We build welding cells for makers of truck frames, farm machines and rail vehicles, and invite bids for the robot in them: a floor-mounted six-axis arm with its MIG welding outfit. Some cells will later swap the torch for heavy grippers, so the arm must be strong as well as far-reaching.

1. Supply 1,500 robots a year.
2. Carry 180 kg on the tool flange, at a reach of 2,700 mm to the wrist centre. The flange follows ISO 9409-1-160-6-M10.
3. Weld with 1.2 mm wire at 300 A, water-cooled. Wire, gas, water and current come from a hose package hung from the cell's roof. A knock on the torch must signal a stop.
4. Work stands all round the robot, so the base may leave no dead sector.
5. Reach at least 80°/s at base, shoulder and elbow, and 140°/s at each wrist axis.
6. Repeat a position within ±0.15 mm.
7. Fit our floor plates: eight M24 bolts on a 926 mm circle, 6° either side of each diagonal, and two 20 mm pins on one diagonal.
8. Weigh no more than 1,600 kg with the outfit; our hoists lift it in one piece.
9. Run from 400 V three-phase, 22 kW. Cabinet and welding source come from others and plug in. The arm must hold its position when power fails.
10. Withstand spatter, grinding dust and hose water (IP65) at 5 to 45 °C.
11. A runaway of the base axis at full speed and load must end on a mechanical stop.
12. A worn wrist must be exchanged in the cell within one shift.

The maker should be a machine builder with machining, gear cutting, grinding, sheet metal, welding, painting and electronics assembly, and with suppliers for castings, forgings, mouldings, extrusions, heat treatment, drives and hydraulics.

# The design

**Holding up the outstretched arm**

The arm loads its shoulder most when it is level and straight. I divide the 2,700 mm into 350 from the base axis to the shoulder, 1,250 of link arm and 1,100 of forearm. The flange stands another 230 ahead of the wrist centre. The payload alone then loads the shoulder, A2, with 180 × 9.81 × 2.58 = 4.6 kN m. My mass estimates for link arm, forearm, wrist and feeder add about 6.2, so A2 must hold nearly 11 kN m.

A 36 N m servomotor through a 203:1 cycloidal reducer gives 36 × 203 × 0.8 = 5.8 kN m continuously. Doubling motor and reducer would hold the arm, but would add 4.7 kW to six motors that already fill the 22 kW supply. I balance the arm instead. A coil spring that pulls 20 to 35 kN over 254 mm has a rate of 59 N/mm, so it needs 590 mm of deflection plus its closed coils. A gas-loaded oil cylinder fits under covers 720 mm long. With the arm level it pulls 32 kN on a 208 mm lever, or 6.7 kN m, and leaves the drive about 4.1. With the link arm 30° higher and the forearm still level, the balance drops more than the load does, and I estimate nearly 5. Gas filled at 20 °C loses a twentieth of its pressure at 5 °C, which makes it about 5.2, still under 5.8. Bore 63 and rod 28 give 2,500 mm², hence 128 bar. A safety valve opens at 230 bar, below the 250 bar rating of the vessels.

The link arm could sit in a fork, but that needs a second bearing in line and takes the space where the cables pass. I overhang it on the reducer's own angular-contact bearings. The forearm returns to the robot's middle plane, so the payload acts only about 60 mm from the middle of the A2 reducer.

Base, column and link arm are ductile iron: the same section in aluminium would flex 170/72 = 2.4 times as much, and mass near the shoulder costs little torque. Forearm, wrist body and swing housing are aluminium A356, because each kilogram there hangs on A2 and A3. The wrist root between them is iron, with both bolt rings in a short sleeve.

**A full turn on the base**

A fixed end stop can't give all-round work. With the column's block, its buffers and a 36 mm nose, contact comes 140 mm from centre to centre. At 330 mm radius that is 24° early on each side. I let the nose slide 144 mm each way on two 35 mm bars, and A1 reaches ±180°.

Stretched out with the load at the flange, I estimate 3,150 kg m² about A1. Geared 185:1, the motor's 3,300 rpm would turn A1 at 107°/s and bring 5.5 kJ. I gear it 239:1, which gives 83°/s, still above the 80 asked, and ½ × 3,150 × 1.44² = 3.3 kJ. A gripper may hold the load 350 mm further out, which makes 3,540 kg m². With a fifth added for my guess at the inertia, and about 0.6 kJ for the motor's rotor, the stop must take ½ × 3,540 × 1.44² × 1.2 + 600 = 5.0 kJ.

In a runaway the motor pushes as well. At its full 57 A that would be 63 kN, so its drive is held to 34 A, which leaves 12.2 / 0.33 = 37 kN. A single-use crash buffer of 120 kN that crushes by 61 mm then takes (120 - 37) × 61 = 5.1 kJ; with 41 mm it would take only 3.4. At 110 kN it would have to crush by 69 mm, and its length would leave a dead sector. The force meets the nose 31 mm above its shoulder, so its 36 × 50 section sees 120,000 × 31 / 10,800 = 344 MPa, which calls for quenched and tempered 42CrMo4. Guard and rim come off sideways in halves, so a spent buffer is changed with the robot in place.

Cables outside the base would wrap round it. I use a hollow reducer and lead twelve torsion cables up through a 96 mm bore. They are clamped only below the base and on the column, 1.3 m apart, so they twist about 140° a metre against 180 allowed. The motor stands beside them and drives by pinion: 33 × 116/16 gives 239:1.

**A wrist that unplugs**

Three wrist motors weigh 39 kg. In the wrist they would add 39 × 9.81 × 1.1 = 420 N m to A3 and bring motor cables through two turning joints. I put them on the back of the forearm, where they help to balance it. Three concentric shafts run forward; the outer two are belt-driven and the inner one is driven straight.

The 17 mm inner shaft is the critical one. Between bearings 646 mm apart it whirls at about 4,960 rpm (π² × 4.25 mm × 5,170 m/s ÷ 0.646²), against 3,300 in service. The forearm's 25 mm AT10 belts see 39 N m / 41.4 mm = 940 N at peak.

At the front all three shafts plug into the wrist by splines, which also take up length and heat. Twenty M10 screws hold the wrist. A straight driver reaches them two at a time through two flutes in the wrist body, as A4 is turned in steps of 36°. The collar over them comes off in halves.

At the wrist, 180 kg at the flange needs 406 N m from A5, which is rated 1,100. A4 gives 1,250 and A6 800. The shafts interact when A4 or A5 turns, and the controller must correct for that.

**Wire, current and torch**

A feeder on the floor would push soft wire through several metres of bent liner. I mount it on a box-section rail above the elbow. The roof package plugs into a panel at the rail's rear, so the wire runs nearly straight and the 70 mm² welding lead stays out of the robot's harness. A short hose arches to the torch. The torch sits on a collision sensor whose contact opens at a knock.

**Making 1,500 a year**

The seven large housings are sand-cast, since their hollow shapes need cores, and then milled or turned at the fits. The motor plate, belt covers and connector boxes are small and open, so they suit gravity dies with draft on every wall. The two balance covers are moulded in polypropylene. Lids and guards are laser-cut sheet. Shafts are turned from tube or bar and splined, because a keyway would cut too far into the hollow ones. I buy motors, reducers, bearings, belts, bevel gears, the balance cylinder and the welding units.

Assembly starts on a stand open below: A1 reducer, stop, column, with the column's screws driven from underneath. Guard and A1 motor follow, then link arm, counterbalance without pressure, forearm, shafts and belts. The wrist is built on a bench and plugged on. Harness and lids come next, then feeder, oil and torch.

**Against the brief**

- Volume: the processes suit 1,500 a year; cost is not worked out.
- Payload and reach: 2,700 mm is met, and A2 and the wrist drives hold 180 kg with its centre at the flange. At A3 it takes 180 × 9.81 × 1.33 = 2.35 kN m of 4.9; the share of forearm and wrist is still to be worked out. The tilt on the reducers' main bearings, at A4 180 × 9.81 × 0.658 = 1.2 kN m from the load alone, is to be tested. A5 would hold the load about 350 mm further out, and the A1 crash buffer is sized for it there.
- Welding: torch, hose, feeder and welding lead are rated 350 A. The stop signal is to be tested with the cabinet. The hose limits how far A4 and A6 may wind.
- No dead sector: met, ±180°.
- Speeds: the gearing gives 82°/s or more at the main axes and 162°/s or more at the wrist, one axis at a time. With full load at full reach this is to be tested: lifting at 80°/s takes 4.1 × 1.4 / 0.8 = 7.2 kW from A2's motor, which gives 4.7 continuously. Its mean load over a work cycle must be worked out before release, and a larger motor fitted if that is exceeded.
- Repeatability: to be tested.
- Floor plate and flange: met, same patterns.
- Mass: met. I budget 1,290 kg; heavy castings could bring it to about 1,440, so the first robot is to be weighed. Three M20 threads in the column take hoist rings; the lift is to be tested.
- Supply: the motors' ratings add up to 22.2 kW, so the cabinet must limit them to 22; to be tested.
- Holding without power: every motor has a brake that closes without current; to be tested at full reach. Brake torques aren't specified yet: A2 needs at least 5,200 / 203 = 26 N m.
- IP65 and temperature: to be tested, as is spatter on the plastic covers and hoses. I expect 180 bar in the cylinder after fast work at 55 °C.
- A1 runaway: not shown yet. The 5.1 kJ against 5.0 counts on a fifth of the motor's torque being lost in the gears; without that loss 34 A pushes with 46 kN, and the buffer takes only 4.5 kJ. Bars, lugs and block screws are still to be worked out for 120 kN. The cabinet must hold A1's motor to 27 A instead, by a limit set in the drive itself, which a failed controller can't lift: at 57 A without that loss the buffer would take only (120 - 78) × 61 = 2.6 kJ.
- Wrist exchange: the motors stay in place; the time is to be tested.

Some weak spots remain. The stops of A2 and A3 bear peak drive torque and an overrun at set-up speed, but no full-speed crash; limits in the controller and the brakes must prevent that. Since a plain limit can fail with the controller, I release the robot for running only once the cabinet has safety-rated position and speed limits, still to be worked out from the braking distance, that cut both drives and close their brakes. The board in the base that reads the resolvers for them must be safety-rated too. This need is still missed: the board's circuit and its link to the cabinet have to be worked out along with the limits, and the model has only a plain board. The forearm belts have little in hand at full speed, where I estimate 1,000 N of capacity; the belt maker must confirm it, or belts and pulleys must become wider. And the column can be unbolted only after the robot is lifted off its floor plate.

design.py (build123d, millimetres) builds the pieces and their assembly, and ends with product, the parts list, where each made piece names the folder of its shop programs. Its other words: bodies: what moves as one, the first standing still; joins: how the copies of a body hold; joints: a tree, each at 0 in the pose drawn; stops: copies that meet at the end of a range; loops: pins that close a linkage; couples: gears, screws, belts and cables; followers: pushed along until they touch; cables: drawn only; order: each copy with the way it comes from, and how far; show: about six seconds of the product at work; stands: false if it is held, hung or bolted down; mounted: what a wall, door or bench holds; pushed: stays until it is moved on; carries: the load of its use; yearly: how many are made in a year; spec: the ratings, loads, sizes and flows of such a product; drives: what moves each axis; tools: tool points with their payload; unit: two parts of one bought reducer or screw. Part 1 of 5:

FILE: design.py
"""Six-axis arm, 180 kg payload and 2700 mm reach, with a MIG welding outfit."""

import math
from bisect import bisect
from collections import namedtuple
from functools import cache
from itertools import accumulate

from build123d import *


# ---------------------------------------------------------------- faces, patterns and standard sizes

PITCH = {3: 0.5, 4: 0.7, 5: 0.8, 6: 1, 8: 1.25, 10: 1.5, 12: 1.75, 16: 2, 20: 2.5}  # ISO 261
CLEAR = {3: 3.4, 4: 4.5, 5: 5.5, 6: 6.6, 8: 9, 10: 11, 12: 13.5, 16: 17.5, 24: 26}  # ISO 273
HEAD = {3: (5.5, 2.5), 4: (7, 3), 5: (8.5, 4), 6: (10, 5), 8: (13, 6), 10: (16, 8), 12: (18, 10), 16: (24, 14)}  # ISO 4762: head, key
LEAD_IN = 0.8
PLAY = 0.06  # on the diameter of a spigot
BOND_PLAY = 0.1  # on the diameter of a seat that takes retaining compound
RING_TIGHT, ALLOY_TIGHT, CUP_TIGHT = 0.012, 0.024, 0.09  # of dowels and of small or steel bearing seats, of large bearing seats in light alloy (N7), and of a drawn cup or wrapped bush
CIRCLIP = {17: (1, 16.2, 1.1), 30: (1.5, 28.6, 1.6), 35: (1.5, 33, 1.6), 45: (1.75, 42.5, 1.85)}  # DIN 471: thickness, groove diameter, groove width
BORE_CLIP = {35: (1.5, 37, 1.6), 68: (2.5, 71, 2.65), 90: (3, 93.5, 3.15)}  # DIN 472, likewise
SPLINE = {17: (0.5, 32), 30: (0.6, 48), 45: (0.6, 73), 48: (0.8, 58)}  # involute, by outside diameter: module, teeth; 25 degrees and as deep as a gear
SPLINE_ANGLE, SPLINE_PLAY, RUN_OUT, LONG_RUN_OUT = 25, 0.04, 7, 11
DOWEL, DOWEL_LENGTH, DOWEL_IN = 8, 24, 11  # ISO 2338
SLOT_ROOM = 2  # along the radius: a spigot or a first dowel places a piece, and the pin in the slot only clocks it
GAUGE_REACH, GAUGE_GAP, NOTCH_LENGTH, NOTCH_DEPTH = 33, 2, 8, 2  # from a zeroing cartridge's machined seat to the machined land that its pin feels, and the V in that land
SPOT_FACE, REGISTER_DEPTH = 3, 6  # under a cast skin, and under a faced one

Holes = namedtuple("Holes", "at spots d depth tap thread pitch seat", defaults=(0, 0, 0, None))  # into the face `at`; seat: a counterbore's diameter and depth
Bore = namedtuple("Bore", "at steps")  # into the face `at`; steps: diameter and depth, from the mouth inward
Form = namedtuple("Form", "outside inside grooves splines run_out", defaults=(None, (), (), RUN_OUT))  # of a turned piece; grooves: shaft diameter and z; splines: shaft diameter, free end and inner end


def up(x=0, y=0, z=0):
    return Plane((x, y, z), (1, 0, 0), (0, 0, 1))


def down(x=0, y=0, z=0):
    return Plane((x, y, z), (1, 0, 0), (0, 0, -1))


def left(x=0, y=0, z=0):
    return Plane((x, y, z), (1, 0, 0), (0, 1, 0))


def right(x=0, y=0, z=0):
    return Plane((x, y, z), (1, 0, 0), (0, -1, 0))


def ahead(x=0, y=0, z=0):
    return Plane((x, y, z), (0, 1, 0), (1, 0, 0))


def back(x=0, y=0, z=0):
    return Plane((x, y, z), (0, 1, 0), (-1, 0, 0))


def polar(r, degrees, x=0, y=0):
    return x + r * math.cos(math.radians(degrees)), y + r * math.sin(math.radians(degrees))


def ring(d, count, start=0):
    return [polar(d / 2, start + 360 * k / count) for k in range(count)]


def triple(d, count, step, turn=0):
    """Three groups of screws, between the cranks of a cycloidal reducer."""
    return [polar(d / 2, turn + group + step * (k - (count - 1) / 2)) for group in (60, 180, 300) for k in range(count)]


def corners(w, h, x=0, y=0):
    return [(x + a * w / 2, y + b * h / 2) for a, b in ((1, 1), (-1, 1), (-1, -1), (1, -1))]


def oblong(w, h, r, x=0, y=0):
    return [(*p, r) for p in corners(w, h, x, y)]


def octagon(w, h, flat_w, flat_h, r=0):
    quarter = [(w / 2, flat_h / 2), (flat_w / 2, h / 2)]
    half = quarter + [(-x, y) for x, y in quarter[::-1]]
    return [(x, y, r) for x, y in half + [(-x, -y) for x, y in half]]


def tapped(at, spots, size, thread, pitch=None):
    pitch = pitch or PITCH[size]
    return Holes(at, spots, round(size - pitch, 1), thread + math.ceil(3 * pitch), size, thread, pitch)


def cleared(at, spots, size, depth, seat=None):
    return Holes(at, spots, CLEAR[size], depth, seat=seat)


def dowelled(at, spot):
    return Holes(at, [spot], DOWEL, DOWEL_IN + 1)


def dowel_way(seat):
    """Place, width and depth of the slot in the piece that sits over a dowel."""
    return Holes(seat.at.offset(DOWEL_LENGTH - DOWEL_IN + 2), seat.spots, DOWEL + PLAY / 2, DOWEL_LENGTH - DOWEL_IN + 2)


def plugged(at, depth, sunk=0, size=16, spot=(0, 0)):
    """A port for a DIN 908 screw plug."""
    return tapped(at, [spot], size, sunk + size, 1.5 if size > 10 else 1)._replace(depth=depth, seat=(size + 8, sunk) if sunk else None)


def gauge_port(land, sunk=0):
    """For a zeroing cartridge whose pin points at `land`."""
    return tapped(land.offset(GAUGE_REACH + sunk), CENTRE, 10, sunk + 13)._replace(depth=GAUGE_REACH + sunk + 3, seat=(22, sunk) if sunk else None)


def spline_root(d):
    module, teeth = SPLINE[d]
    return module * (teeth - 2.5)


def necks(form):
    """Where the hob runs out behind each spline: shaft diameter, neck diameter, start and end."""
    return [(d, spline_root(d) - 0.25, *sorted((inner, inner + math.copysign(form.run_out, inner - free)))) for d, free, inner in form.splines]


def shaft(*steps, chamfer=LEAD_IN):
    """The outside of a turned piece, from (diameter, start, end) of each step."""
    line = [(d / 2, z) for d, start, end in steps for z in (start, end)]
    (r0, z0), (r1, z1) = line[0], line[-1]
    return [(r0 - chamfer, z0), (r0, z0 + abs(chamfer)), *line[1:-1], (r1, z1 - abs(chamfer)), (r1 - chamfer, z1)]


def hollow(*steps, chamfer=0.5):
    return shaft(*steps, chamfer=-chamfer)


def seal_lead(line, d, z, lead=0.5):
    """The step to a seal's track or seat has a cone, over which the seal slides on."""
    k = line.index((d / 2, z))
    return [*line[:k], (d / 2 - lead, z), (d / 2, z + 2), *line[k + 1:]]


def post_r(z):
    """Of the drafted outer faces of the guard's posts, at height z."""
    return GUARD_R - RIM_LEG + (GUARD_SCREW_Z - z) / 40


CENTRE = [(0, 0)]

# ---------------------------------------------------------------- axes and pose

SHOULDER_X, SHOULDER_Z = 350, 750
LINK = 1250
DROP = 55  # of the forearm's axis below A3
FOREARM = 1100
FLANGE = 230
LEAN, RISE, BEND = 38, 17, 84  # link arm back from upright, forearm above level, wrist down

ON_LINK = Pos(SHOULDER_X, 0, SHOULDER_Z) * Rot(0, -LEAN, 0)
ON_ARM = ON_LINK * Pos(0, 0, LINK) * Rot(0, LEAN - RISE, 0) * Pos(0, 0, -DROP)
ON_WRIST = ON_ARM * Pos(FOREARM, 0, 0)
ON_SWING = ON_WRIST * Rot(0, BEND, 0)

# ---------------------------------------------------------------- motors and gearing

Plug = namedtuple("Plug", "thread pitch d length")
M23, M40 = Plug(23, 1, 28, 52), Plug(40, 1.5, 46, 80)
Motor = namedtuple("Motor", "side length pilot circle screw flange shaft reach key plug")
MAIN = Motor(190, 370, 180, 215, 12, 16, 32, 58, (10, 3, 34), M40)  # IEC 60072 flange FF215; key: width, height over the shaft, length
SMALL = Motor(142, 250, 130, 165, 10, 12, 24, 50, (8, 3, 40), M23)  # IEC 60072 flange FF165
SOCKET_GAP, SOCKET_APART, SOCKET_BACK = 8, 20, 75
MODULE, PINION_TEETH, CENTRE_TEETH, GEAR_FACE, BACKLASH = 2.5, 16, 116, 25, 0.1
RATIO = {"A1": 33, "A2": 203, "A3": 193, "A4": 121, "A5": 119, "A6": 81}
MITRE_TEETH, MITRE_FRONT, MITRE_BACK = 24, 20.5, 44  # faces from the apex
BELT_PITCH, BELT_WIDTH, PULLEY_WIDTH, ARM_TEETH, WRIST_TEETH = 10, 25, 30, 26, 28  # AT10
ROLLER_D, ROLLER_HUB, ROLLER_FOOT, ROLLER_W, ROLLER_THROW = 52, 38, 30, 32, 10  # eccentric tension rollers inside the belts
ARM_ROLLER, WRIST_ROLLER = 15, 20  # their screws, off the belt's middle
ARM_SET_BACK, WRIST_SET_BACK = 3, 4.8  # from a roller's middle setting to where it first meets its belt
INNER_D, MIDDLE_D, OUTER_D = 17, 30, 45  # seats of the three wrist shafts
KEY_GAP = 0.3  # over the motors' DIN 6885 keys

# ---------------------------------------------------------------- base

FOOT_R, FOOT_FLAT, FOOT_TOP, FOOT_FLOOR = 505, 470, 112, 42
BASE_TOP, A1_BODY, A1_FLANGE, A1_FLANGE_TOP, A1_BOTTOM = 190, 490, 570, 235, 115
A1_FACE, A1_OUTPUT = 290, 450
GUARD_TOP, GUARD_R, GUARD_HOLE_R, GUARD_WALL = 230, 418, 388, 2  # guard and rim come off sideways in halves, on three screws each, which lays the A1 stop open
GUARD_HEM, GUARD_SCREW_Z, GUARD_TURNS = FOOT_TOP + 2, 208, range(30, 360, 60)
RIM_Z, RIM_HEM, RIM_FOOT, RIM_LEG, RIM_GAP = 222, 198, 6, 6, 0.2
RIM_RIBS = [(446, 0), (452, 3), (455, 10), (452, 17), (446, 20), *(p for z in (25, 37, 49) for p in ((446, z), (454, z), (454, z + 6), (446, z + 6))), (440, 55)]
RIM_SECTION = [(GUARD_HOLE_R, GUARD_TOP), *((post_r(z), z) for z in (GUARD_TOP, RIM_HEM)), (GUARD_R, RIM_HEM), (GUARD_R, RIM_Z),
               *((r, RIM_Z + z) for r, z in RIM_RIBS), (RIM_RIBS[-1][0], GUARD_TOP + RIM_FOOT), (GUARD_HOLE_R, GUARD_TOP + RIM_FOOT)]
BOX_X, BOX_Y, BOX_Z, BOX_W, BOX_H, BOX_DEPTH, BOX_WALL, BOX_LID = -478, 105, 95, 200, 160, 110, 6, 4
BOX_AT = [back(BOX_X, side * BOX_Y, BOX_Z) for side in (-1, 1)]
BOARD_W, BOARD_H, BOARD_Y, BOARD_THICK, STANDOFF = 150, 62, -30, 1.6, 10
BOX_WAY, BOX_FIXING, BOX_LID_FIXING = (0, 42), corners(130, 46, 0, 37), corners(BOX_W - 22, BOX_H - 22)
BOARD_FIXING = [(a * (BOARD_W / 2 - 5), BOARD_Y + b * (BOARD_H / 2 - 5)) for a in (-1, 0, 1) for b in (-1, 1)]
RESOLVER_HEADERS, DATA_HEADER, BOARD_TOP = [(22 * k - 55, -14) for k in range(6)], (-46, -52), BOX_WALL + STANDOFF + BOARD_THICK
BOX_LID_OUTLINE, X30_WINDOW = oblong(BOX_W, BOX_H, 13), oblong(120, 82, 3)
POWER_D, SIGNAL_D, GROMMET_LIP = 3 * [16] + 3 * [11], 7, 3  # leads of A1 to A6: 4 x 6 mm2 and 4 x 1.5 mm2, each with a brake pair
POWER_WAYS, SIGNAL_WAYS = list(zip(ring(20.4, 3, -30) + ring(34.6, 3, 30), POWER_D)), [(p, SIGNAL_D) for p in ring(30, 6, 30)]  # through the grommets
DRAIN_X, DRAIN_Z = 80, 38  # the valve for A1's oil, in the left side of the foot
# The harness is held only under the base and on the column's ridge; its 1.3 m between these clamps share A1's twist, 141 degrees a metre against 180 allowed
SLEEVE_D, HARNESS_Z, HARNESS_BEND, HARNESS_RISE = 50, 40, 105, 660
JAW_L, JAW_W, JAW_H = 86, 30, 33  # half of a DIN 3015-1 clamp, group 6
UNION_HEIGHT, UNION_STUD, UNION_TAIL = 30, 18, 42
# The trailing stop lets A1 turn half a turn each way. Stretched out with 180 kg at 83 degrees a second, the robot brings up to 5 kJ to one crash buffer, which takes it at 120 kN while the motor pushes with 37
A1_STOP_R, A1_BUFFER = 330, (50, 90, 10)  # buffer: diameter, length and stud
DRAG_Y, DRAG_TRAVEL, DRAG_LENGTH, DRAG_W, DRAG_FOOT, DRAG_HEIGHT = 323, 144, 55, 50, 122, 158
DRAG_BAR_D, DRAG_BARS, DRAG_LUG, DRAG_LUG_IN, DRAG_LUG_OUT, DRAG_LUG_TOP = 35, (26, 72), 44, 248, 350, 224
BUTTRESS_W, BUTTRESS_END = 38, 300
DRAG_NOSE, DRAG_FILLET, DRAG_BUSH = 36, 5, (DRAG_BAR_D, 39, 20)  # bush: ISO 3547
DRAG_FACE, DRAG_FLOOR = DRAG_TRAVEL + DRAG_LENGTH / 2, DRAG_FOOT - 4
DRAG_BACK = DRAG_FACE + DRAG_LUG
DRAG_BAR_END, DRAG_CUT_ENDS = DRAG_BACK + 5, (DRAG_LUG_IN + BUTTRESS_W + 10, DRAG_LUG_OUT + 32)

A1_SEAT = Bore(up(z=BASE_TOP), [(A1_BODY, 30)])
A1_CASE_HOLES = cleared(up(z=A1_FLANGE_TOP), ring(532, 24, 7.5), 16, A1_FLANGE_TOP - BASE_TOP)
A1_CASE_TAPS = tapped(A1_SEAT.at, A1_CASE_HOLES.spots, 16, 30)
FLOOR_HOLES = cleared(up(z=FOOT_FLOOR), [polar(463, a + b) for a in (45, 135, 225, 315) for b in (-6, 6)], 24, FOOT_FLOOR)
FLOOR_PINS = Holes(FLOOR_HOLES.at, ring(926, 2, 45), 20, FOOT_FLOOR)
GUARD_POSTS, GUARD_POST_D = [up(*polar(401, turn), GUARD_TOP) for turn in GUARD_TURNS], 32
GUARD_TAPS = [tapped(Plane(Rot(0, 0, turn) * ahead(GUARD_R - RIM_LEG + 1, 0, GUARD_SCREW_Z).location), CENTRE, 8, 16) for turn in GUARD_TURNS]
BOX_TAPS = [tapped(at, BOX_FIXING, 6, 14) for at in BOX_AT]
BOX_WAYS = [Holes(at, [BOX_WAY], 50, 60) for at in BOX_AT]
GUARD_HOLES = [cleared(Plane(Rot(0, 0, turn) * ahead(GUARD_R + GUARD_WALL, 0, GUARD_SCREW_Z).location), CENTRE, 8, GUARD_WALL + 1) for turn in GUARD_TURNS]
RIM_HOLES = [cleared(holes.at.offset(-GUARD_WALL), CENTRE, 8, RIM_LEG + 1) for holes in GUARD_HOLES[:3]]
RIM_VENTS = [Holes(Plane(Rot(0, 0, turn) * ahead(RIM_RIBS[0][0], 0, RIM_Z + 34).location), CENTRE, 5, 7) for turn in range(18, 180, 36)]
BOX_HOLES, BOX_PORT = cleared(up(z=BOX_WALL), BOX_FIXING, 6, BOX_WALL), Holes(up(z=BOX_WALL), [BOX_WAY], 50, BOX_WALL)
BOX_LID_TAPS, BOX_LID_HOLES = tapped(up(z=BOX_DEPTH), BOX_LID_FIXING, 6, 14), cleared(up(z=BOX_LID), BOX_LID_FIXING, 6, BOX_LID)
BOARD_TAPS = tapped(up(z=BOX_WALL + STANDOFF), BOARD_FIXING, 3, 8)
X30_TAPS, X31_TAPS = tapped(BOX_LID_HOLES.at, corners(148, 70), 6, BOX_LID + 2), tapped(BOX_LID_HOLES.at, corners(24, 24), 3, BOX_LID + 2)
X31_PORT = Holes(BOX_LID_HOLES.at, CENTRE, 20, BOX_LID)
EARTH_TAP = tapped(back(BOX_X, 222, 40), CENTRE, 8, 18)
JAW_HOLES = cleared(up(z=JAW_H), ring(66, 2, 90), 6, JAW_H, (11, 18))
BASE_CLAMP_TAPS = tapped(down(-305, 0, HARNESS_Z + JAW_H), JAW_HOLES.spots, 6, 15)
DRAIN_TAP = tapped(Plane((DRAIN_X, FOOT_FLAT - (DRAIN_Z + 1) / 20, DRAIN_Z), (1, 0, 0), (0, 20, 1)), CENTRE, 16, 24, 1.5)
A1_DRAIN = plugged(down(*polar(230, 70), A1_BOTTOM), 30)  # a hose leads from it to the drain valve
POST_D, POST_TIGHT, POST_FOOT, POST_TOP, POST_SPOT = 16, 0.05, BASE_TOP - 25, 300, polar(266, 105)  # clocks the A1 reducer and carries A1's notch
POST_SEAT, POST_WAY = Holes(A1_SEAT.at, [POST_SPOT], POST_D, BASE_TOP - POST_FOOT), A1_CASE_HOLES._replace(spots=[POST_SPOT], d=POST_D + POST_TIGHT + PLAY)
DRAG_CUTS = [side * x for side in (-1, 1) for x in (DRAG_FACE - 10, DRAG_BACK + 10)]  # middles of the 20 mm cuts that face the lugs
DRAG_HOLES = Holes(ahead(DRAG_LENGTH / 2), [(0, z) for z in DRAG_BARS], DRAG_BUSH[1], DRAG_LENGTH)
DRAG_LUG_HOLES = [Holes(face(0, DRAG_Y, DRAG_FOOT + z).offset(DRAG_BACK), CENTRE, DRAG_BAR_D + 0.5, DRAG_LUG + 1) for face in (ahead, back) for z in DRAG_BARS]

# ---------------------------------------------------------------- column

DECK_R, DECK_Z, GATE_W, GATE_H = 432, 285, 90, 13
CHEEK_R, CHEEK_W, RECESS_R, A2_MOTOR_Y = 238, 196, 214, 42
A1_MOTOR_TURN, A1_MOTOR_Z, A1_PAD_R, TUBE_PAD_R = 157, 405, 118, 63
A1_CENTRES = MODULE * (PINION_TEETH + CENTRE_TEETH) / 2
A1_AT = Plane(Rot(0, 0, A1_MOTOR_TURN))
A1_MOTOR_AT = Plane(Rot(0, 0, A1_MOTOR_TURN) * Pos(A1_CENTRES, 0, A1_MOTOR_Z))
A1_GEAR_Z, TUBE_D, TUBE_BORE, TUBE_LENGTH, TUBE_COLLAR = 295, 110, 96, 300, 5
RIB_Z, TAIL_RIBS = 305, (191, 210, 229)
A2_AT = left(SHOULDER_X, 0, SHOULDER_Z)
A2_MOTOR_AT = Plane(A2_AT.offset(A2_MOTOR_Y).location * Rot(0, 0, 180))
A2_CARRIER, A2_BODY, A2_FLANGE, A2_END, A2_BOSS = 356, 384, 456, -132, 400
PIVOT_X, PIVOT_Z, BALANCE_Y, EAR_IN, EAR_OUT, EAR_BOSS, EAR_DEPTH = -480, 645, -200, 136, 178, 84, 30
TAIL = [(-555, -335, -65, 372, 436, (4, 2.4)), (-490, -380, -20, 369, 470, (6, 2.6)), (-350, -384, -16, 364, 474, (6, 2.6)), (-235, -390, -16, 335, 456, (6, 2.6)),
        (-120, -402, -110, 298, 385, (6, 3)), (-10, -418, -220, 291, 331, (5, 4)), (80, -408, -290, 291, 303, (4, 4))]
A2_STOP_R, A2_STOP_TURN, A3_STOP_R, A3_STOP_TURN = 270, 208, 210, 18  # the stops of A2 and A3 bear the drives' peak torque and an overrun at set-up speed; faster ones are ended by the brakes
STOP_W, STOP_H, STOP_LENGTH, BUFFER_Z, LUG_R = 60, 64, 60, 33, 25
BUFFER, STOP_DOWEL, STOP_DOWEL_IN, STOP_PAD = (50, 40, 10), (16, 40), 20, oblong(STOP_W - 12, STOP_H - 12, 10)  # buffer: diameter, length and stud
A1_STOP_AT = Plane(Rot(0, 0, -90) * down(A1_STOP_R, 0, DECK_Z + SPOT_FACE).location)
A2_STOP_AT = Plane(right(SHOULDER_X, 0, SHOULDER_Z).location * Rot(0, 0, A2_STOP_TURN) * Pos(A2_STOP_R, 0))
STOP_HOLES, STOP_DOWEL_WAY = cleared(up(z=STOP_LENGTH), corners(34, 38), 12, STOP_LENGTH, (20, 13)), Holes(down(), CENTRE, STOP_DOWEL[0] + PLAY / 2, STOP_DOWEL_IN + 1)
BUFFER_TAPS = [tapped(at, CENTRE, BUFFER[2], 16) for at in (left(0, STOP_H / 2, BUFFER_Z), right(0, -STOP_H / 2, BUFFER_Z))]
STOP_HOLDER_TAP = tapped(ahead(STOP_W / 2, 0, BUFFER_Z), CENTRE, 10, 18)
HOLDER_D, HOLDER_BORE, HOLDER_W, HOLDER_HEIGHT, CONDUIT_D = 98, 69, 32, 54, 67
RIDGE = [(380, 98, -90, 175, DECK_Z + 20), (50, 22, 205, 150, 905)]  # length, width, x, y and z of its foot and its top
RIDGE_FOOT, RIDGE_TOP = [Vector(-10, y + w / 2, z) for _, w, _, y, z in RIDGE]  # the line on its outer face along which the harness comes down
DECK_HOLDERS = [up(215, -90, 368), Plane((395, -85, 335), (0.8, 0.6, 0))]

A1_REGISTER = Bore(down(z=DECK_Z), [(A1_OUTPUT, A1_FACE - DECK_Z)])
A1_OUTPUT_HOLES = cleared(Plane(A1_AT.location * down(z=A1_BOTTOM).location), triple(376, 6, 13), 16, A1_FACE - A1_BOTTOM)
A1_OUTPUT_TAPS = tapped(A1_OUTPUT_HOLES.at.offset(A1_BOTTOM - A1_FACE), A1_OUTPUT_HOLES.spots, 16, 30)
TUBE_SEAT = Bore(up(z=A1_MOTOR_Z), [(TUBE_D, 75)])
A1_MOTOR_SEAT = Bore(A1_MOTOR_AT, [(MAIN.pilot, 5), (80, 28), (66, A1_MOTOR_Z - A1_FACE)])
A1_MOTOR_TAPS = tapped(A1_MOTOR_AT, ring(MAIN.circle, 4, 45), MAIN.screw, 24)
A2_REGISTER = Bore(right(SHOULDER_X, 0, SHOULDER_Z), [(A2_CARRIER, REGISTER_DEPTH)])
A2_CARRIER_HOLES = cleared(A2_AT.offset(A2_MOTOR_Y), triple(306, 6, 14, -30), 16, A2_MOTOR_Y)
A2_MOTOR_SEAT = Bore(A2_MOTOR_AT, [(MAIN.pilot, 5), (72, 32), (56, A2_MOTOR_Y)])
A2_MOTOR_TAPS = A1_MOTOR_TAPS._replace(at=A2_MOTOR_AT, thread=22, depth=25)
EAR_SEATS = [Bore(at, [(47, EAR_DEPTH), (42, 50)]) for at in (right(PIVOT_X, BALANCE_Y - EAR_OUT, PIVOT_Z), left(PIVOT_X, BALANCE_Y + EAR_OUT, PIVOT_Z))]
A1_STOP_TAPS, A2_STOP_TAPS = [tapped(at, STOP_HOLES.spots, 12, 21)._replace(depth=25) for at in (A1_STOP_AT, A2_STOP_AT)]
A1_STOP_SEAT, A2_STOP_SEAT = [Holes(at, CENTRE, STOP_DOWEL[0], STOP_DOWEL_IN) for at in (A1_STOP_AT, A2_STOP_AT)]
A1_DOWEL = dowelled(A1_OUTPUT_TAPS.at, polar(188, 120))
LIFTING_TAPS = [tapped(right(-265, -390, 427), CENTRE, 20, 32),  # for three hoist rings round the centre of gravity
                tapped(up(-270, 200, 376), CENTRE, 20, 28), tapped(up(SHOULDER_X, CHEEK_W / 2, SHOULDER_Z + CHEEK_R + 1), CENTRE, 20, 35)._replace(seat=(42, 3))]
DECK_HOLDER_TAPS = [tapped(at, CENTRE, 10, 18) for at in DECK_HOLDERS]
A1_OIL = tapped(up(-20, -110, A1_MOTOR_Z - 30), CENTRE, 16, 30, 1.5)  # vent and level; A1 is filled from below
RIDGE_CLAMP_TAPS = BASE_CLAMP_TAPS._replace(at=Plane(RIDGE_FOOT + (RIDGE_TOP - RIDGE_FOOT) * 0.45, RIDGE_FOOT - RIDGE_TOP, (RIDGE_TOP - RIDGE_FOOT).cross(Vector(1, 0, 0))))
HARNESS_PORT = Holes(Plane(DECK_HOLDERS[0].location * right(0, 95, HOLDER_HEIGHT).location), CENTRE, 70, 30)  # takes the conduit through the cheek
A2_OIL = tapped(A2_CARRIER_HOLES.at, [polar(158, turn) for turn in (-30, 90)], 16, A2_MOTOR_Y, 1.5)  # level and drain

# ---------------------------------------------------------------- link arm

HUB_R, HUB_Y, HUB_FACE, HEAD_R, HEAD_Y, HEAD_FLOOR, LINK_WALL = 232, -50, -170, 150, -185, -215, 12
ALONG_LINK = Plane((0, 0, 0), (0, 0, 1), (0, -1, 0))
LINK_ROWS = [(z, -w, w, inner, outer, n, mid) for z, w, inner, outer, n, mid in [
    (-HUB_R, HUB_R, 15, 350, (2.4, 6), 85), (130, 219, 25, 362, (1.9, 5), 85), (265, 195, 52, 380, (1.5, 4), 100), (400, 170, 86, 410, (1.35, 4), 125), (580, 147, 118, 442, (1.3, 4), 155),
    (760, 133, 146, 470, (1.3, 4), 185), (920, 128, 176, 486, (1.35, 4), 215), (1030, 129, 181, 484, (1.55, 5), 222), (1140, 137, 176, 476, (2.2, 6), 226), (LINK + HEAD_R, HEAD_R, 165, 470, (3.2, 6), 226)]]
LID_TILT, LID_LENGTH, LID_W, LID_THICK, DUCT_W = 6, 780, 112, 2, 80
LID_AT = Plane(right(0, -380, 632).location * Rot(LID_TILT, 0, 0))
LID_LOW, LID_HIGH = [tuple(LID_AT.from_local_coords((0, way * (LID_LENGTH / 2 + 4))))[1:] for way in (-1, 1)]
LINK_SIDE = [(HUB_FACE, -300), (HUB_FACE, -70, 60), (-270, 70, 300), LID_LOW, LID_HIGH, (-358, 1090, 150), (-322, 1240, 400), (-308, 1450)]  # the outer side, y and z
DUCT_FLOOR = [(HUB_FACE, -300), (HUB_FACE, -20), (-268, 243, 200), (-338, 1010, 60), (HEAD_FLOOR + 3, 1128, 10), (HEAD_FLOOR + 3, 1450)]
LINK_WINDOWS = [420, 640, 860]
PIN_X, PIN_Z, PIN_D, PIN_LENGTH, PIN_HEAD, LUG_Y = -212, -30, 40, 134, 10, -274
PIN_BOSS_R, PIN_GAP = 42, 0.5  # the boss round the rod pin's inner seat, and the room under its head
A2_LUGS, A2_LUG_R, A2_LUG_Y, A3_LUGS, A3_LUG_R, A3_LUG_Y = (-40, 130), 272, -10, (-107, -73), 235, -125
LINK_HOLDERS = [Plane(right(50, -228, 98).location * Rot(0, 0, -15)), right(0, -318, 1082)]
STRAP_AT = Plane(right(22, -340, 196).location * Rot(0, 0, -10))
STRAP_OUTLINE, STRAP_THICK = oblong(134, 28, 4), 3
LID_OUTLINE = oblong(LID_W, LID_LENGTH, 6)

A2_SEAT = Bore(left(0, HUB_Y), [(A2_BODY, 20)])
A2_CASE_HOLES = cleared(up(z=-6), ring(420, 24, 7.5), 12, -6 - HUB_Y, (20, 13))
A2_CASE_TAPS = tapped(A2_SEAT.at, A2_CASE_HOLES.spots, 12, 24)
A3_OUTPUT = 250
A3_REGISTER = Bore(left(0, HEAD_Y, LINK), [(A3_OUTPUT, REGISTER_DEPTH)])
A3_OUTPUT_HOLES = cleared(right(0, HEAD_FLOOR, LINK), triple(196, 6, 17), 16, HEAD_Y - HEAD_FLOOR)
PIN_SEAT = Bore(right(PIN_X, LUG_Y, PIN_Z), [(PIN_D, PIN_LENGTH - PIN_GAP)])  # the screw clamps the pin on the seat's floor and leaves the lug free
PIN_TAP = tapped(PIN_SEAT.at.offset(-PIN_SEAT.steps[0][1]), CENTRE, 16, 26)
LID_HOLES = cleared(up(z=LID_THICK), [(x, y) for x in (-49, 49) for y in (-370, -125, 125, 370)], 5, LID_THICK)
LID_TAPS = tapped(LID_AT, LID_HOLES.spots, 5, 10)
BOSS_TAPS = tapped(LID_AT, corners(156, 156, 0, -226), 12, 20)
LINK_HOLDER_TAPS = [tapped(at, CENTRE, 10, 18) for at in LINK_HOLDERS]
STRAP_TAPS = tapped(STRAP_AT, ring(108, 2), 6, 14)
STRAP_HOLES = cleared(up(z=STRAP_THICK), STRAP_TAPS.spots, 6, STRAP_THICK)

# ---------------------------------------------------------------- counterbalance

PIN_AT = (ON_LINK * Pos(PIN_X, BALANCE_Y, PIN_Z)).position
BALANCE_SPAN = math.hypot(PIN_AT.X - PIVOT_X, PIN_AT.Z - PIVOT_Z)
ON_BALANCE = Pos(PIVOT_X, BALANCE_Y, PIVOT_Z) * Rot(0, math.degrees(math.atan2(PIVOT_Z - PIN_AT.Z, PIN_AT.X - PIVOT_X)), 0)
ROD_D, ROD_LENGTH, BELLOWS_LENGTH = 28, 600, 62
SHROUD = (256, 384, 124, 170)  # width, height and the flats of each
SHROUD_WALL, SHROUD_PANEL, PANEL_LEAN = 4, 104, 2.5  # a sunk panel in each side runs out at the nose
SHROUD_FRONT = [(1, 0), (455, 12), (505, 44)]  # distance from the pivot, and how far the wall has drawn in
SHROUD_REAR = [(1, 0), (200, 6), (215, 18)]
SHROUD_NOTCH = [(-44, -9), (44, -9), (38, 42, 30), (-38, 42, 30)]  # round the trunnions
SHROUD_FIXING, BUSH_D, BUSH_COLLAR = corners(76, 170), 9, 1.5
ACCUMULATOR_X, ACCUMULATOR_Z = 395, 108
PIVOT_WASHER, PIVOT_PLAY = (40.2, 60, 1), 0.25  # ISO 3031, greased, between each pin's head and its faced ear; the play of each side
TRUNNION_FLOOR = EAR_OUT + PIVOT_WASHER[2] + PIVOT_PLAY - PIN_LENGTH

TRUNNION_TAPS = [tapped(at.offset(TRUNNION_FLOOR), CENTRE, 16, 24)._replace(depth=26) for at in (right(), left())]
SHROUD_TAPS = [tapped(at.offset(stations[-1][0] - SHROUD_WALL), SHROUD_FIXING, 6, 10) for at, stations in ((ahead(), SHROUD_FRONT), (back(), SHROUD_REAR))]
ACCUMULATOR_TAPS = tapped(back(ACCUMULATOR_X), ring(2 * ACCUMULATOR_Z, 2, 90), 16, 16, 1.5)
MANOMETER_TAP, FILLING_TAP = [tapped(ahead(462, -18, z), CENTRE, 10, 12, 1) for z in (121, -121)]  # each behind a window in the nose
SAFETY_TAP = tapped(left(ACCUMULATOR_X + 22, 32, 70), CENTRE, 16, 15, 1.5)
WINDOW_D = 38

# ---------------------------------------------------------------- forearm

ARM_BACK, ARM_FRONT, ARM_R, ARM_WALL, PLATE_THICK = -240, 550, 120, 12, 20
ALONG_ARM = Plane.XZ
ARM_ROWS = [(x, low, high, -w, w, n, 0) for x, low, high, w, n in [
    (ARM_BACK + 6, -228, 228, 92, 6), (-140, -222, 228, 97, 5.5), (0, -200, 218, 104, 4.5), (150, -164, 180, 111, 3.2), (280, -140, 148, 116, 2.5), (420, -125, 128, 118, 2.15), (ARM_FRONT - 20, -118, 118, 118, 2)]]
PLATE_OUTLINE = oblong(200, 476, 34)
A3_BOSS, A3_MOTOR_PAD = 352, oblong(164, 164, 20)
MOTOR_PITCH = 150
BULKHEAD_X, BULKHEAD_THICK, BEARING_X, COUPLING_X, COUPLING_LENGTH, SHAFT_BACK = -82, 24, -76, -254, 76, -206
COUPLING_D, COUPLING_HUB, COUPLING_SLIT, COUPLING_SCREW = 50, 42, 2, (17.5, 30)  # the slit hub clamps the motor's shaft; its screw: off the axis, and from the hub's end
A5_BELT_X, A4_BELT_X, MIDDLE_BACK, OUTER_BACK = -141, -99, -163, -121
A3_AT = left(0, 0, DROP)
A3_FACE, A3_BODY, A3_FLANGE, A3_FLANGE_TOP, A3_END, A3_MOTOR_Y = -115, 290, 340, -140, -64, 125
A3_MOTOR_AT, A3_MOTOR_WAY = A3_AT.offset(A3_MOTOR_Y), 170
A3_STOP_AT = Plane(right(0, A3_FACE, DROP).location * Rot(0, 0, A3_STOP_TURN) * Pos(A3_STOP_R, 0))
ARM_HOLDER = Plane(Pos(227, -98, 212) * Rot(0, 70, 0))  # a spare; the elbow conduit's holder stands on the stop block, where no lug passes
FEEDER_TILT, RAIL_W, RAIL_H, RAIL_WALL, RAIL_BACK, RAIL_FRONT = 8, 160, 60, 4, -230, 305
RAIL_AT = Plane(Pos(180, 0, 238) * Rot(0, FEEDER_TILT, 0))

A3_SEAT = Bore(right(0, A3_FACE, DROP), [(A3_BODY, 20)])
A3_SEAL_SEAT = Bore(right(0, -60, DROP), [(72, 10), (54, 22)])
A3_CASE_HOLES = cleared(down(z=A3_FLANGE_TOP), ring(316, 24, 7.5), 12, A3_FACE - A3_FLANGE_TOP)
A3_CASE_TAPS = tapped(A3_SEAT.at, A3_CASE_HOLES.spots, 12, 29)
A3_MOTOR_SEAT = Bore(A3_MOTOR_AT, [(MAIN.pilot, 5)])
A3_MOTOR_TAPS = A1_MOTOR_TAPS._replace(at=A3_MOTOR_AT)
A3_STOP_TAPS, A3_STOP_SEAT, A3_DOWEL = tapped(A3_STOP_AT, STOP_HOLES.spots, 12, 31), A1_STOP_SEAT._replace(at=A3_STOP_AT), dowelled(A3_SEAT.at, (-158, 0))
A3_DRAIN = plugged(left(0, 146, -168), 24, 3)  # in the reducer's case
A3_OIL = tapped(up(-79, -68, 222), CENTRE, 16, 36, 1.5)._replace(seat=(24, 20), depth=52)
BELT_PORT = Holes(right(-200, -102, 120), CENTRE, 40, 34)  # for the belt gauge
COUPLING_HOLE = cleared(ahead(COUPLING_D / 2, *COUPLING_SCREW), CENTRE, 8, COUPLING_D / 2, (14, 17))
COUPLING_TAP = tapped(ahead(-COUPLING_SLIT / 2, *COUPLING_SCREW), CENTRE, 8, 20)
KEY_PORTS = [Holes(left(COUPLING_X + COUPLING_SCREW[1], PLATE_OUTLINE[0][0], z + COUPLING_SCREW[0]), CENTRE, 19, 36) for z in (MOTOR_PITCH, -MOTOR_PITCH)]  # to the screws of the A4 and A5 couplings
OUTER_BEARING_SEAT = Bore(back(BULKHEAD_X), [(68 - ALLOY_TIGHT, BEARING_X + 12 - BULKHEAD_X), (62, BULKHEAD_THICK + 2)])
LAY_BEARING_SEATS = [Bore(back(BULKHEAD_X, 0, z), [(35 - RING_TIGHT, BEARING_X + 10 - BULKHEAD_X), (30, BULKHEAD_THICK + 2)]) for z in (MOTOR_PITCH, -MOTOR_PITCH)]
ARM_CLIPS = [(back(BEARING_X, 0, z), d) for z, d in ((0, 68), (MOTOR_PITCH, 35), (-MOTOR_PITCH, 35))]  # the bearing's outer face, and its diameter
ROLLER_SINK = 1.6
ARM_ROLLER_TAPS = [tapped(Plane((BULKHEAD_X, ARM_ROLLER, side * 60), (0, 0, -side), (-1, 0, 0)), CENTRE, 8, BULKHEAD_THICK + 3)._replace(seat=(ROLLER_FOOT + 2, ROLLER_SINK)) for side in (1, -1)]
A4_ROLLER_ROOM = Holes(ARM_ROLLER_TAPS[0].at, [(-ROLLER_THROW, 0)], ROLLER_D + 16, ROLLER_SINK)  # the bearing bridge is faced wherever the roller runs over it
PLATE_AT = back(ARM_BACK)
PLATE_HOLES = cleared(up(z=PLATE_THICK), [(x, y) for x in (-85, 85) for y in (-195, -75, 75, 195)], 10, PLATE_THICK, (18, 10))
PLATE_TAPS = tapped(PLATE_AT, PLATE_HOLES.spots, 10, 24)
PLATE_PINS = Holes(PLATE_AT, [(-85, 0), (85, 20)], DOWEL, DOWEL_IN + 1)
PLATE_PIN_HOLE, PLATE_PIN_SLOT = [Holes(PLATE_HOLES.at, [spot], DOWEL + PLAY / 2, PLATE_THICK) for spot in PLATE_PINS.spots]
PLATE_SEATS = [Bore(up(0, y, PLATE_THICK), [(SMALL.pilot, 5), (COUPLING_D + 6, PLATE_THICK)] if y else [(SMALL.pilot, PLATE_THICK)]) for y in (-MOTOR_PITCH, MOTOR_PITCH, 0)]  # A4, A5, A6; both belts are set through the last
PLATE_MOTOR_TAPS = [tapped(seat.at, ring(SMALL.circle, 4, 45), SMALL.screw, PLATE_THICK + 3) for seat in PLATE_SEATS]
ARM_HOLDER_TAP = tapped(ARM_HOLDER, CENTRE, 10, 18)
RAIL_TAPS = tapped(RAIL_AT, corners(214, 80, -83), 10, 24)
ROOT_SPIGOT, ROOT_BORE, ROOT_FLANGE = 140, 126, 30  # the wrist root is bolted on from inside, before the wrist
ROOT_REGISTER = Bore(ahead(ARM_FRONT), [(ROOT_SPIGOT, 8)])
ROOT_TAPS = tapped(ROOT_REGISTER.at, ring(168, 16, 11.25), 12, 28)

# ---------------------------------------------------------------- wrist

ROOT_FRONT, A4_BODY, A4_BACK, A4_FLANGE, A4_FLANGE_TOP, A4_NOSE, A4_FRONT, A4_OUTPUT = 672, 190, 610, 246, 692, 200, 744, 170
A4_FACE, COLLAR_THICK, COLLAR_LENGTH, COLLAR_GAP, COLLAR_SINK = -350, 10, 35, 0.3, 9  # the collar comes off in halves; the wrist root screws go in and out through its gap
A5_APEX, A6_APEX, WRIST_FLOOR, CAP_X, CAP_D = -280, -210, -324, -175, 80
WRIST_ROWS = [(x, -h, h, -w, w, n, 0) for x, h, w, n in [(A4_FACE - 4, 108, 108, 2), (-300, 110, 109, 2.3), (-230, 109, 109, 2.9), (-150, 104, 108, 3.3), (-60, 90, 106, 3.6)]]
FORK_IN, FORK_OUT, THROAT_R, SWING_HALF, BARREL_R, BARREL_START, A5_RANGE, A5_OVERRUN = 74, 112, 156, 70, 101, 112, 125, 4
RELIEF_GAP, RELIEF_FILLET, RELIEF_TURNS = 3, 8, (A5_RANGE - 14, A5_RANGE - 3, A5_RANGE + A5_OVERRUN)  # round the swing housing's barrel; the cheeks stay 8 thick behind the reliefs
Side = namedtuple("Side", "r tail half corner size screws")  # of a cheek and its cover: radius at A5, rear end, half its height there, corner radius, screws
NEAR = Side(98, -280, 84, 56, 8, [polar(80, a) for a in (-90, -45, 0, 45, 90)] + [(x, s * y) for x, y in ((-65, 76), (-127, 73), (-188, 70), (-250, 50)) for s in (-1, 1)])
A5_CIRCLE, FLANGE_SCREWS = 194, 7  # the A5 cover's front screws go into the reducer's flange
FAR = Side(110, -350, 70, 50, 6, ring(A5_CIRCLE, 8, -135)[:FLANGE_SCREWS] + [(x, s * y) for x, y in ((-160, 74), (-245, 62), (-322, 47)) for s in (-1, 1)])
COVER_HEIGHT, COVER_WALL, COVER_SEAT, COVER_INSET = 41, 6, 18, 1.5
NEAR_AT, FAR_AT = right(0, -FORK_OUT), left(0, FORK_OUT)
CARTRIDGES = [left(A5_APEX), right(A6_APEX), right()]
CARTRIDGE_D, CARTRIDGE_FLANGE, CARTRIDGE_SEAT, CARTRIDGE_TOP, CROSS_BEARINGS = 65, 92, FORK_OUT - 14, FORK_OUT - 7, (45, FORK_OUT - 12)
A5_BODY, A5_FLANGE, A5_SEAT_Y, A5_FACE, A5_OUTPUT = 178, 210, FORK_OUT - 15, 38, 156
A5_BUFFER, A5_BUFFER_X = (30, 16, 8), 156  # diameter, length and stud; the A6 reducer's flange strikes it
SWING_ROWS = [(x, low, high, -w, w, 2, 0) for x, low, high, w in [(-99, -108, 132, 113), (40, -109, 134, 114), (70, -106, 131, 111), (98, -103, 119, 105), (125, -99, 99, 99)]]
SWING_FRONT, A6_BODY, A6_BACK, A6_FLANGE_TOP, A6_NOSE, A6_FRONT, A6_OUTPUT, A6_FACE = 145, 160, 102, 168, 168, 196, 150, 202
FLANGE_D, FLANGE_PILOT, FLANGE_CIRCLE = 200, 100, 160  # ISO 9409-1-160-6-M10

ROOT_HOLES = cleared(up(z=ARM_FRONT + ROOT_FLANGE), ROOT_TAPS.spots, 12, ROOT_FLANGE)
A4_CASE_HOLES = cleared(up(z=A4_FLANGE_TOP), ring(218, 20, 9), 10, A4_FLANGE_TOP - ROOT_FRONT)
A4_CASE_TAPS = tapped(up(z=ROOT_FRONT), A4_CASE_HOLES.spots, 10, 23)
# Two flutes in the wrist body's crown lead a straight driver to the wrist root screws, pair by pair, as A4 is turned in steps of 36 degrees with the wrist bent down
FLUTES, FLUTE_D, FLUTE_END = A4_CASE_HOLES.spots[4:6], 12, -190
COLLAR_HOLES = [cleared(Plane(Rot(0, 0, turn) * ahead(A4_NOSE / 2 + COLLAR_THICK, 0, A4_FRONT - COLLAR_LENGTH / 2).location), CENTRE, 4, COLLAR_THICK + 1) for turn in (30, 150, 210, 330)]
COLLAR_TAPS = [tapped(holes.at.offset(-COLLAR_THICK), CENTRE, 4, 8) for holes in COLLAR_HOLES]
A4_OIL = [plugged(Plane(Rot(0, 0, turn) * ahead(A4_FLANGE / 2, 0, (ROOT_FRONT + A4_FLANGE_TOP) / 2).location), 40, 3, 10) for turn in (90, 270)]  # filler and drain
A4_REGISTER = Bore(back(A4_FACE - 4), [(A4_OUTPUT, 4), (72 - ALLOY_TIGHT, 23), (65, WRIST_FLOOR - A4_FACE + 5)])
A4_OUTPUT_HOLES = cleared(down(z=A4_BACK + 4), triple(144, 5, 17), 10, FOREARM + A4_FACE - A4_BACK - 4, (18, 6))
A4_OUTPUT_TAPS, A4_DOWEL = tapped(back(A4_FACE), A4_OUTPUT_HOLES.spots, 10, 23), dowelled(back(A4_FACE), (72, 0))
CAP_SEAT = Bore(ahead(-THROAT_R + 8), [(CAP_D, 8 - THROAT_R - CAP_X)])
CARTRIDGE_SEATS = [Bore(at.offset(FORK_OUT), [(CARTRIDGE_FLANGE + 1, FORK_OUT - CARTRIDGE_SEAT), (CARTRIDGE_D + 2 * PLAY / 3, FORK_OUT - 35)]) for at in CARTRIDGES]
CARTRIDGE_HOLES = cleared(up(z=CARTRIDGE_TOP), ring(78, 4, 45), 6, CARTRIDGE_TOP - CARTRIDGE_SEAT)
CARTRIDGE_TAPS = [tapped(at.offset(CARTRIDGE_SEAT), CARTRIDGE_HOLES.spots, 6, 12) for at in CARTRIDGES]
A5_SEAT = Bore(FAR_AT, [(A5_FLANGE + 1, FORK_OUT - A5_SEAT_Y), (A5_BODY, FORK_OUT - FORK_IN + 1)])
A5_CASE_HOLES = cleared(up(z=FORK_OUT), ring(A5_CIRCLE, 16, 11.25), 8, FORK_OUT - A5_SEAT_Y, (14, 8.5))
A5_CASE_TAPS, A5_DOWEL = tapped(left(0, A5_SEAT_Y), A5_CASE_HOLES.spots, 8, A5_SEAT_Y - FORK_IN + 3), dowelled(left(0, A5_SEAT_Y), (-A5_CIRCLE / 2, 0))._replace(depth=A5_SEAT_Y - FORK_IN + 1)
NEAR_TAPS, FAR_TAPS = tapped(NEAR_AT, NEAR.screws, NEAR.size, 14), tapped(FAR_AT, FAR.screws[FLANGE_SCREWS:], FAR.size, 15)
A5_COVER_TAPS = tapped(A5_CASE_HOLES.at, FAR.screws[:FLANGE_SCREWS], FAR.size, FORK_OUT - A5_SEAT_Y)
A5_BUFFER_TAPS = [tapped(Plane(Rot(0, way * A5_RANGE, 0) * face(A5_BUFFER_X).offset(-BARREL_R - 1.5 - A5_BUFFER[1]).location), CENTRE, 8, 13) for way, face in ((1, up), (-1, down))]
WRIST_ROLLER_TAPS = [tapped(face(apex / 2, 0, WRIST_ROLLER).offset(FORK_OUT), CENTRE, 8, 15) for apex, face in ((A5_APEX, left), (A6_APEX, right))]
ROLLER_HOLE = cleared(up(z=ROLLER_W), CENTRE, 8, ROLLER_W, (14, 9))
WRIST_OIL = tapped(down(-236, -30, -112), CENTRE, 16, 25, 1.5)._replace(seat=(30, 9), depth=50)  # both gear rooms of the wrist are two thirds full of fluid grease; each has a vent valve, and a shaft seal wherever a shaft leaves it
WRIST_FILL = plugged(up(-270, 42, 112), 52, 13)
A5_POCKET = Bore(left(0, SWING_HALF), [(A5_BODY + 3, SWING_HALF - A5_FACE - 4), (A5_OUTPUT, SWING_HALF - A5_FACE)])
A5_OUTPUT_HOLES = cleared(up(z=FORK_OUT - 2), triple(132, 4, 16), 10, FORK_OUT - 2 - A5_FACE, (17, 11))
A5_OUTPUT_TAPS = tapped(left(0, A5_FACE), A5_OUTPUT_HOLES.spots, 10, 21)
SUPPORT_SEAT, SUPPORT_CLIP = Bore(right(0, -SWING_HALF), [(90 - ALLOY_TIGHT, 23.5)]), (right(0, 10.5 - SWING_HALF), 90)
A6_SEAT = Bore(ahead(SWING_FRONT), [(A6_BODY, 20)])
A6_CASE_HOLES = cleared(up(z=A6_FLANGE_TOP), ring(184, 24, 7.5), 8, A6_FLANGE_TOP - SWING_FRONT)
A6_CASE_TAPS = tapped(A6_SEAT.at, A6_CASE_HOLES.spots, 8, 15)
SWING_OIL = plugged(up(40, 0, 139), 60, 8)
SWING_DRAIN = plugged(down(10, 0, -112), 58, 8)
FLANGE_HOLES = cleared(up(z=FLANGE), ring(124, 12, 15), 8, FLANGE - A6_FACE, (15, 12))

FLANGE_TAPS = tapped(up(z=FLANGE), ring(FLANGE_CIRCLE, 6), 10, 18)
FLANGE_PIN = Holes(up(z=FLANGE), ring(FLANGE_CIRCLE, 1, 90), 10, 12)
LABEL, LABEL_DEPTH = oblong(112, 54, 6, -154), 1.5  # sunk in the A6 belt cover
SWING_BLOCKS = {turn: oblong(length, width, 3, 132) for turn, length, width in ((-6, 12, 26), (22, 8, 10), (-28, 6, 4))}  # pads round the barrel

# Each joint is zeroed where a cartridge's pin drops into a notch of the next link: column ahead, link arm upright, forearm level, wrist straight
A1_LAND = Plane((*POST_SPOT, POST_TOP), POST_SPOT, (0, 0, 1))
A2_LAND = Plane(left(0, A2_LUG_Y).location * Rot(0, 0, -A2_LUGS[1]) * Pos(A2_LUG_R, 0))
A3_LAND = Plane((0, A3_LUG_Y, LINK - 285), (0, 0, -1), (0, 1, 0))
A4_LAND = Plane((0, 93, A4_FRONT), (0, 1, 0), (0, 0, 1))
A5_LAND = Plane(right(0, -SWING_HALF).location * Rot(0, 0, 168) * Pos(62, 0))
A6_LAND = Plane((FLANGE_D / 2, 0, A6_FACE + 6), (0, 0, 1), (1, 0, 0))
GAUGE_TAPS = [gauge_port(A1_LAND, 30), gauge_port(Plane(Pos(SHOULDER_X, 0, SHOULDER_Z) * A2_LAND.location), SPOT_FACE), gauge_port(Plane(Pos(0, 0, DROP - LINK) * A3_LAND.location), SPOT_FACE),
              gauge_port(Plane(ahead(-FOREARM).location * A4_LAND.location * Rot(0, 45, 0))), gauge_port(A5_LAND, FORK_OUT - SWING_HALF - GAUGE_REACH), gauge_port(A6_LAND)]
GAUGE_BOSS = 21  # on the wrist body, for the A4 cartridge
GAUGE_PORT = Holes(up(z=COVER_HEIGHT), [(A5_LAND.origin.X, A5_LAND.origin.Z)], 26, COVER_WALL)  # for the probe, in the A6 belt cover
GAUGE_HOLDER_W, GAUGE_HOLDER_FOOT, GAUGE_HOLDER_ARM, GAUGE_HOLDER_TOP = 44, 10, 16, FLANGE_D / 2 + GAUGE_REACH
GAUGE_HOLDER_OUTLINE = [(x, A6_FLANGE_TOP + z) for x, z in ((A6_NOSE / 2, 0), (GAUGE_HOLDER_TOP, 0), (GAUGE_HOLDER_TOP, 52), (GAUGE_HOLDER_TOP - GAUGE_HOLDER_ARM, 52),
                                                             (GAUGE_HOLDER_TOP - GAUGE_HOLDER_ARM, GAUGE_HOLDER_FOOT), (A6_NOSE / 2, GAUGE_HOLDER_FOOT))]
GAUGE_HOLDER_HOLES = cleared(A6_CASE_HOLES.at.offset(GAUGE_HOLDER_FOOT), [A6_CASE_HOLES.spots[k] for k in (0, -1)], 8, GAUGE_HOLDER_FOOT)

# ---------------------------------------------------------------- welding outfit

DISC_D, DISC_THICK, SENSOR_D, SENSOR_LENGTH, BRACKET_W, BAR_THICK = 208, 22, 66, 80, 44, 18
BAR_X = FLANGE + DISC_THICK + SENSOR_LENGTH
TORCH_TILT, NECK_BEND, TORCH_D, CLAMP_HEIGHT, CLAMP_SLIT = 22, 24, 32, 26, 2
SENSOR_PLUG = Plane(Rot(0, 0, 45) * left(0, SENSOR_D / 2 + 10, 60).location)
TORCH_AT = Plane(Pos(155, 0, 122) * Rot(0, 90 + TORCH_TILT, 0))  # on the bracket
TORCH_TOP, NECK_STRAIGHT, NECK_R, NECK_END, NOZZLE_LENGTH = -138, 62, 90, 56, 68
NOZZLE_AT = Pos(NECK_R, 0, NECK_STRAIGHT) * Rot(0, NECK_BEND, 0) * Pos(-NECK_R, 0, NECK_END)
BRACKET_OUTLINE = [(0, 88, 4), (0, -42, 3), (BAR_THICK, -42, 3), (BAR_THICK, 88, 9),
                   *((*tuple(TORCH_AT.from_local_coords((x, 0, z)))[::2], r) for x, z, r in ((54, -92, 20), (54, 0, 8), (-34, 0, 3), (-34, -CLAMP_HEIGHT, 3), (31, -CLAMP_HEIGHT, 9), (31, -134, 4)))]
ON_BRACKET = ON_SWING * Pos(BAR_X, 0, 0)
ON_TORCH = ON_BRACKET * TORCH_AT.location
FEEDER_L, FEEDER_W, FEEDER_H, FEEDER_X, FEEDER_FOOT, FEEDER_SOCKET, HOOD_WALL = 290, 210, 226, 185, 30, 36, 1.5
ON_RAIL = ON_ARM * RAIL_AT.location
ON_FEEDER = ON_RAIL * Pos(FEEDER_X, 0, RAIL_H + FEEDER_FOOT)
FEEDER_FRONT = {"hose": (20, 62, 44), "sensor": (-45, 140, 22), "water out": (-42, 46, 14), "water back": (-20, 26, 14)}  # sockets: y, z, diameter
FEEDER_REAR = {"current": (-68, 110, 26), "wire": (*FEEDER_FRONT["hose"][:2], 18), "control": (64, 36, 20), "gas": (-68, 156, 14), "water in": (-58, 46, 14), "water away": (64, 110, 14)}
# The welder's hose package and the wire conduit hang from the cell's roof and plug into a panel on the rail's end
MEDIA_AT, MEDIA_W, MEDIA_H, MEDIA_FOOT, MEDIA_THICK, MEDIA_CORNER = up(RAIL_BACK, 0, RAIL_H), 156, 86, 70, 4, 6
MEDIA = {"gas": (-60, 68, 16), "current": (-20, 64, 20), "wire": (20, 68, 16), "water away": (60, 68, 16), "water in": (-44, 28, 16), "control": (40, 28, 20)}  # y, z and thread of each fitting

DISC_HOLES = cleared(up(z=DISC_THICK), FLANGE_TAPS.spots, 10, DISC_THICK, (18, 7))
SENSOR_HOLES = cleared(down(z=-5), ring(48, 4, 45), 6, DISC_THICK + 5, (11, 7))
DISC_PIN = FLANGE_PIN._replace(at=DISC_HOLES.at, d=FLANGE_PIN.d + PLAY / 2, depth=DISC_THICK)
BAR_HOLES = cleared(ahead(BAR_THICK), ring(36, 2, 90), 8, BAR_THICK, (15, 9))
SENSOR_TAPS = [tapped(down(), SENSOR_HOLES.spots, 6, 12), tapped(up(z=SENSOR_LENGTH), BAR_HOLES.spots, 8, 14)]
TORCH_SEAT = Bore(TORCH_AT, [(TORCH_D, CLAMP_HEIGHT)])
CLAMP_AT = Plane(TORCH_AT.location * right(-25, -BRACKET_W / 2, -CLAMP_HEIGHT / 2).location)
CLAMP_HOLE, CLAMP_TAP = cleared(CLAMP_AT, CENTRE, 6, BRACKET_W / 2, (11, 7)), tapped(CLAMP_AT, CENTRE, 6, BRACKET_W + 2)
RAIL_HOLES = cleared(up(z=RAIL_WALL), RAIL_TAPS.spots, 10, RAIL_WALL)
RAIL_PORTS = Holes(up(z=RAIL_H), RAIL_TAPS.spots, 20, RAIL_WALL)
FEEDER_HOLES = cleared(down(FEEDER_X, 0, RAIL_H - RAIL_WALL), corners(190, 100), 8, RAIL_WALL)
FEEDER_PORTS = Holes(down(FEEDER_X), FEEDER_HOLES.spots, 16, RAIL_WALL)
FEEDER_TAPS = tapped(down(z=-FEEDER_FOOT), FEEDER_HOLES.spots, 8, 16)
MEDIA_HOLES = cleared(up(z=MEDIA_THICK), corners(36, 124, 42), 5, MEDIA_THICK)
MEDIA_TAPS = tapped(MEDIA_AT, MEDIA_HOLES.spots, 5, RAIL_WALL + 3)
MEDIA_PORTS = [Holes(back(0, y, z), CENTRE, size + 0.5, MEDIA_THICK) for y, z, size in MEDIA.values()]
HOOD_HOLES = [cleared(at.offset(FEEDER_W / 2), corners(FEEDER_L - 24, FEEDER_H - 44), 4, HOOD_WALL) for at in (left(z=FEEDER_H / 2), right(z=FEEDER_H / 2))]
HOOD_TAPS = [tapped(holes.at.offset(-HOOD_WALL), holes.spots, 4, 8) for holes in HOOD_HOLES]

# ---------------------------------------------------------------- shafts, bearings and seals

INPUT_D, A2_INPUT, A3_INPUT, DRAW_TIP = 50, (170, 120), (280, 220), -38  # input gears: length from the motor's flange, and of the draw bolt; where its tip stands
A2_CARRIER_TAPS = tapped(up(z=REGISTER_DEPTH), A2_CARRIER_HOLES.spots, 16, 38)
A2_OIL_WAY = Holes(A2_CARRIER_TAPS.at, A2_OIL.spots, 12, REGISTER_DEPTH - A2_END)
A3_CARRIER_TAPS = tapped(down(z=HEAD_Y - REGISTER_DEPTH), A3_OUTPUT_HOLES.spots, 16, 36)
A6_CARRIER_TAPS = tapped(up(z=A6_FACE), FLANGE_HOLES.spots, 8, 18)
O_CORD, O_GROOVE = 3, 2.4
O_RINGS = {"A2": (A2_BODY, HUB_Y - 10), "A3": (A3_BODY, A3_FACE + 10), "A4": (A4_BODY, ROOT_FRONT - 10), "A5": (A5_BODY, A5_SEAT_Y - 6), "A6": (A6_BODY, SWING_FRONT - 10)}  # bore and place
CROSS_BEARING, LAY_BEARING, MIDDLE_BEARING, OUTER_BEARING, SUPPORT_BEARING = (17, 40, 12), (17, 35, 10), (30, 72, 19), (45, 68, 12), (65, 90, 13)  # ISO 15: 6203, 6003, 6306, 61909, 61913
INNER_NEEDLE, MIDDLE_NEEDLE, PIVOT_NEEDLE = (17, 23, 14), (30, 37, 12), (40, 47, 20)  # ISO 3245
PIVOT_SEAL = (*PIVOT_NEEDLE[:2], 4)  # one on each side of a full-complement pivot bearing
THRUST_NEEDLE, THRUST_SPACER, THRUST_WASHER, END_PLAY = (17, 30, 5.75), 16, 1.5, 0.1  # ISO 3031, with both washers
THRUST_X = FOREARM + A6_APEX - MITRE_BACK - THRUST_SPACER - THRUST_NEEDLE[2]
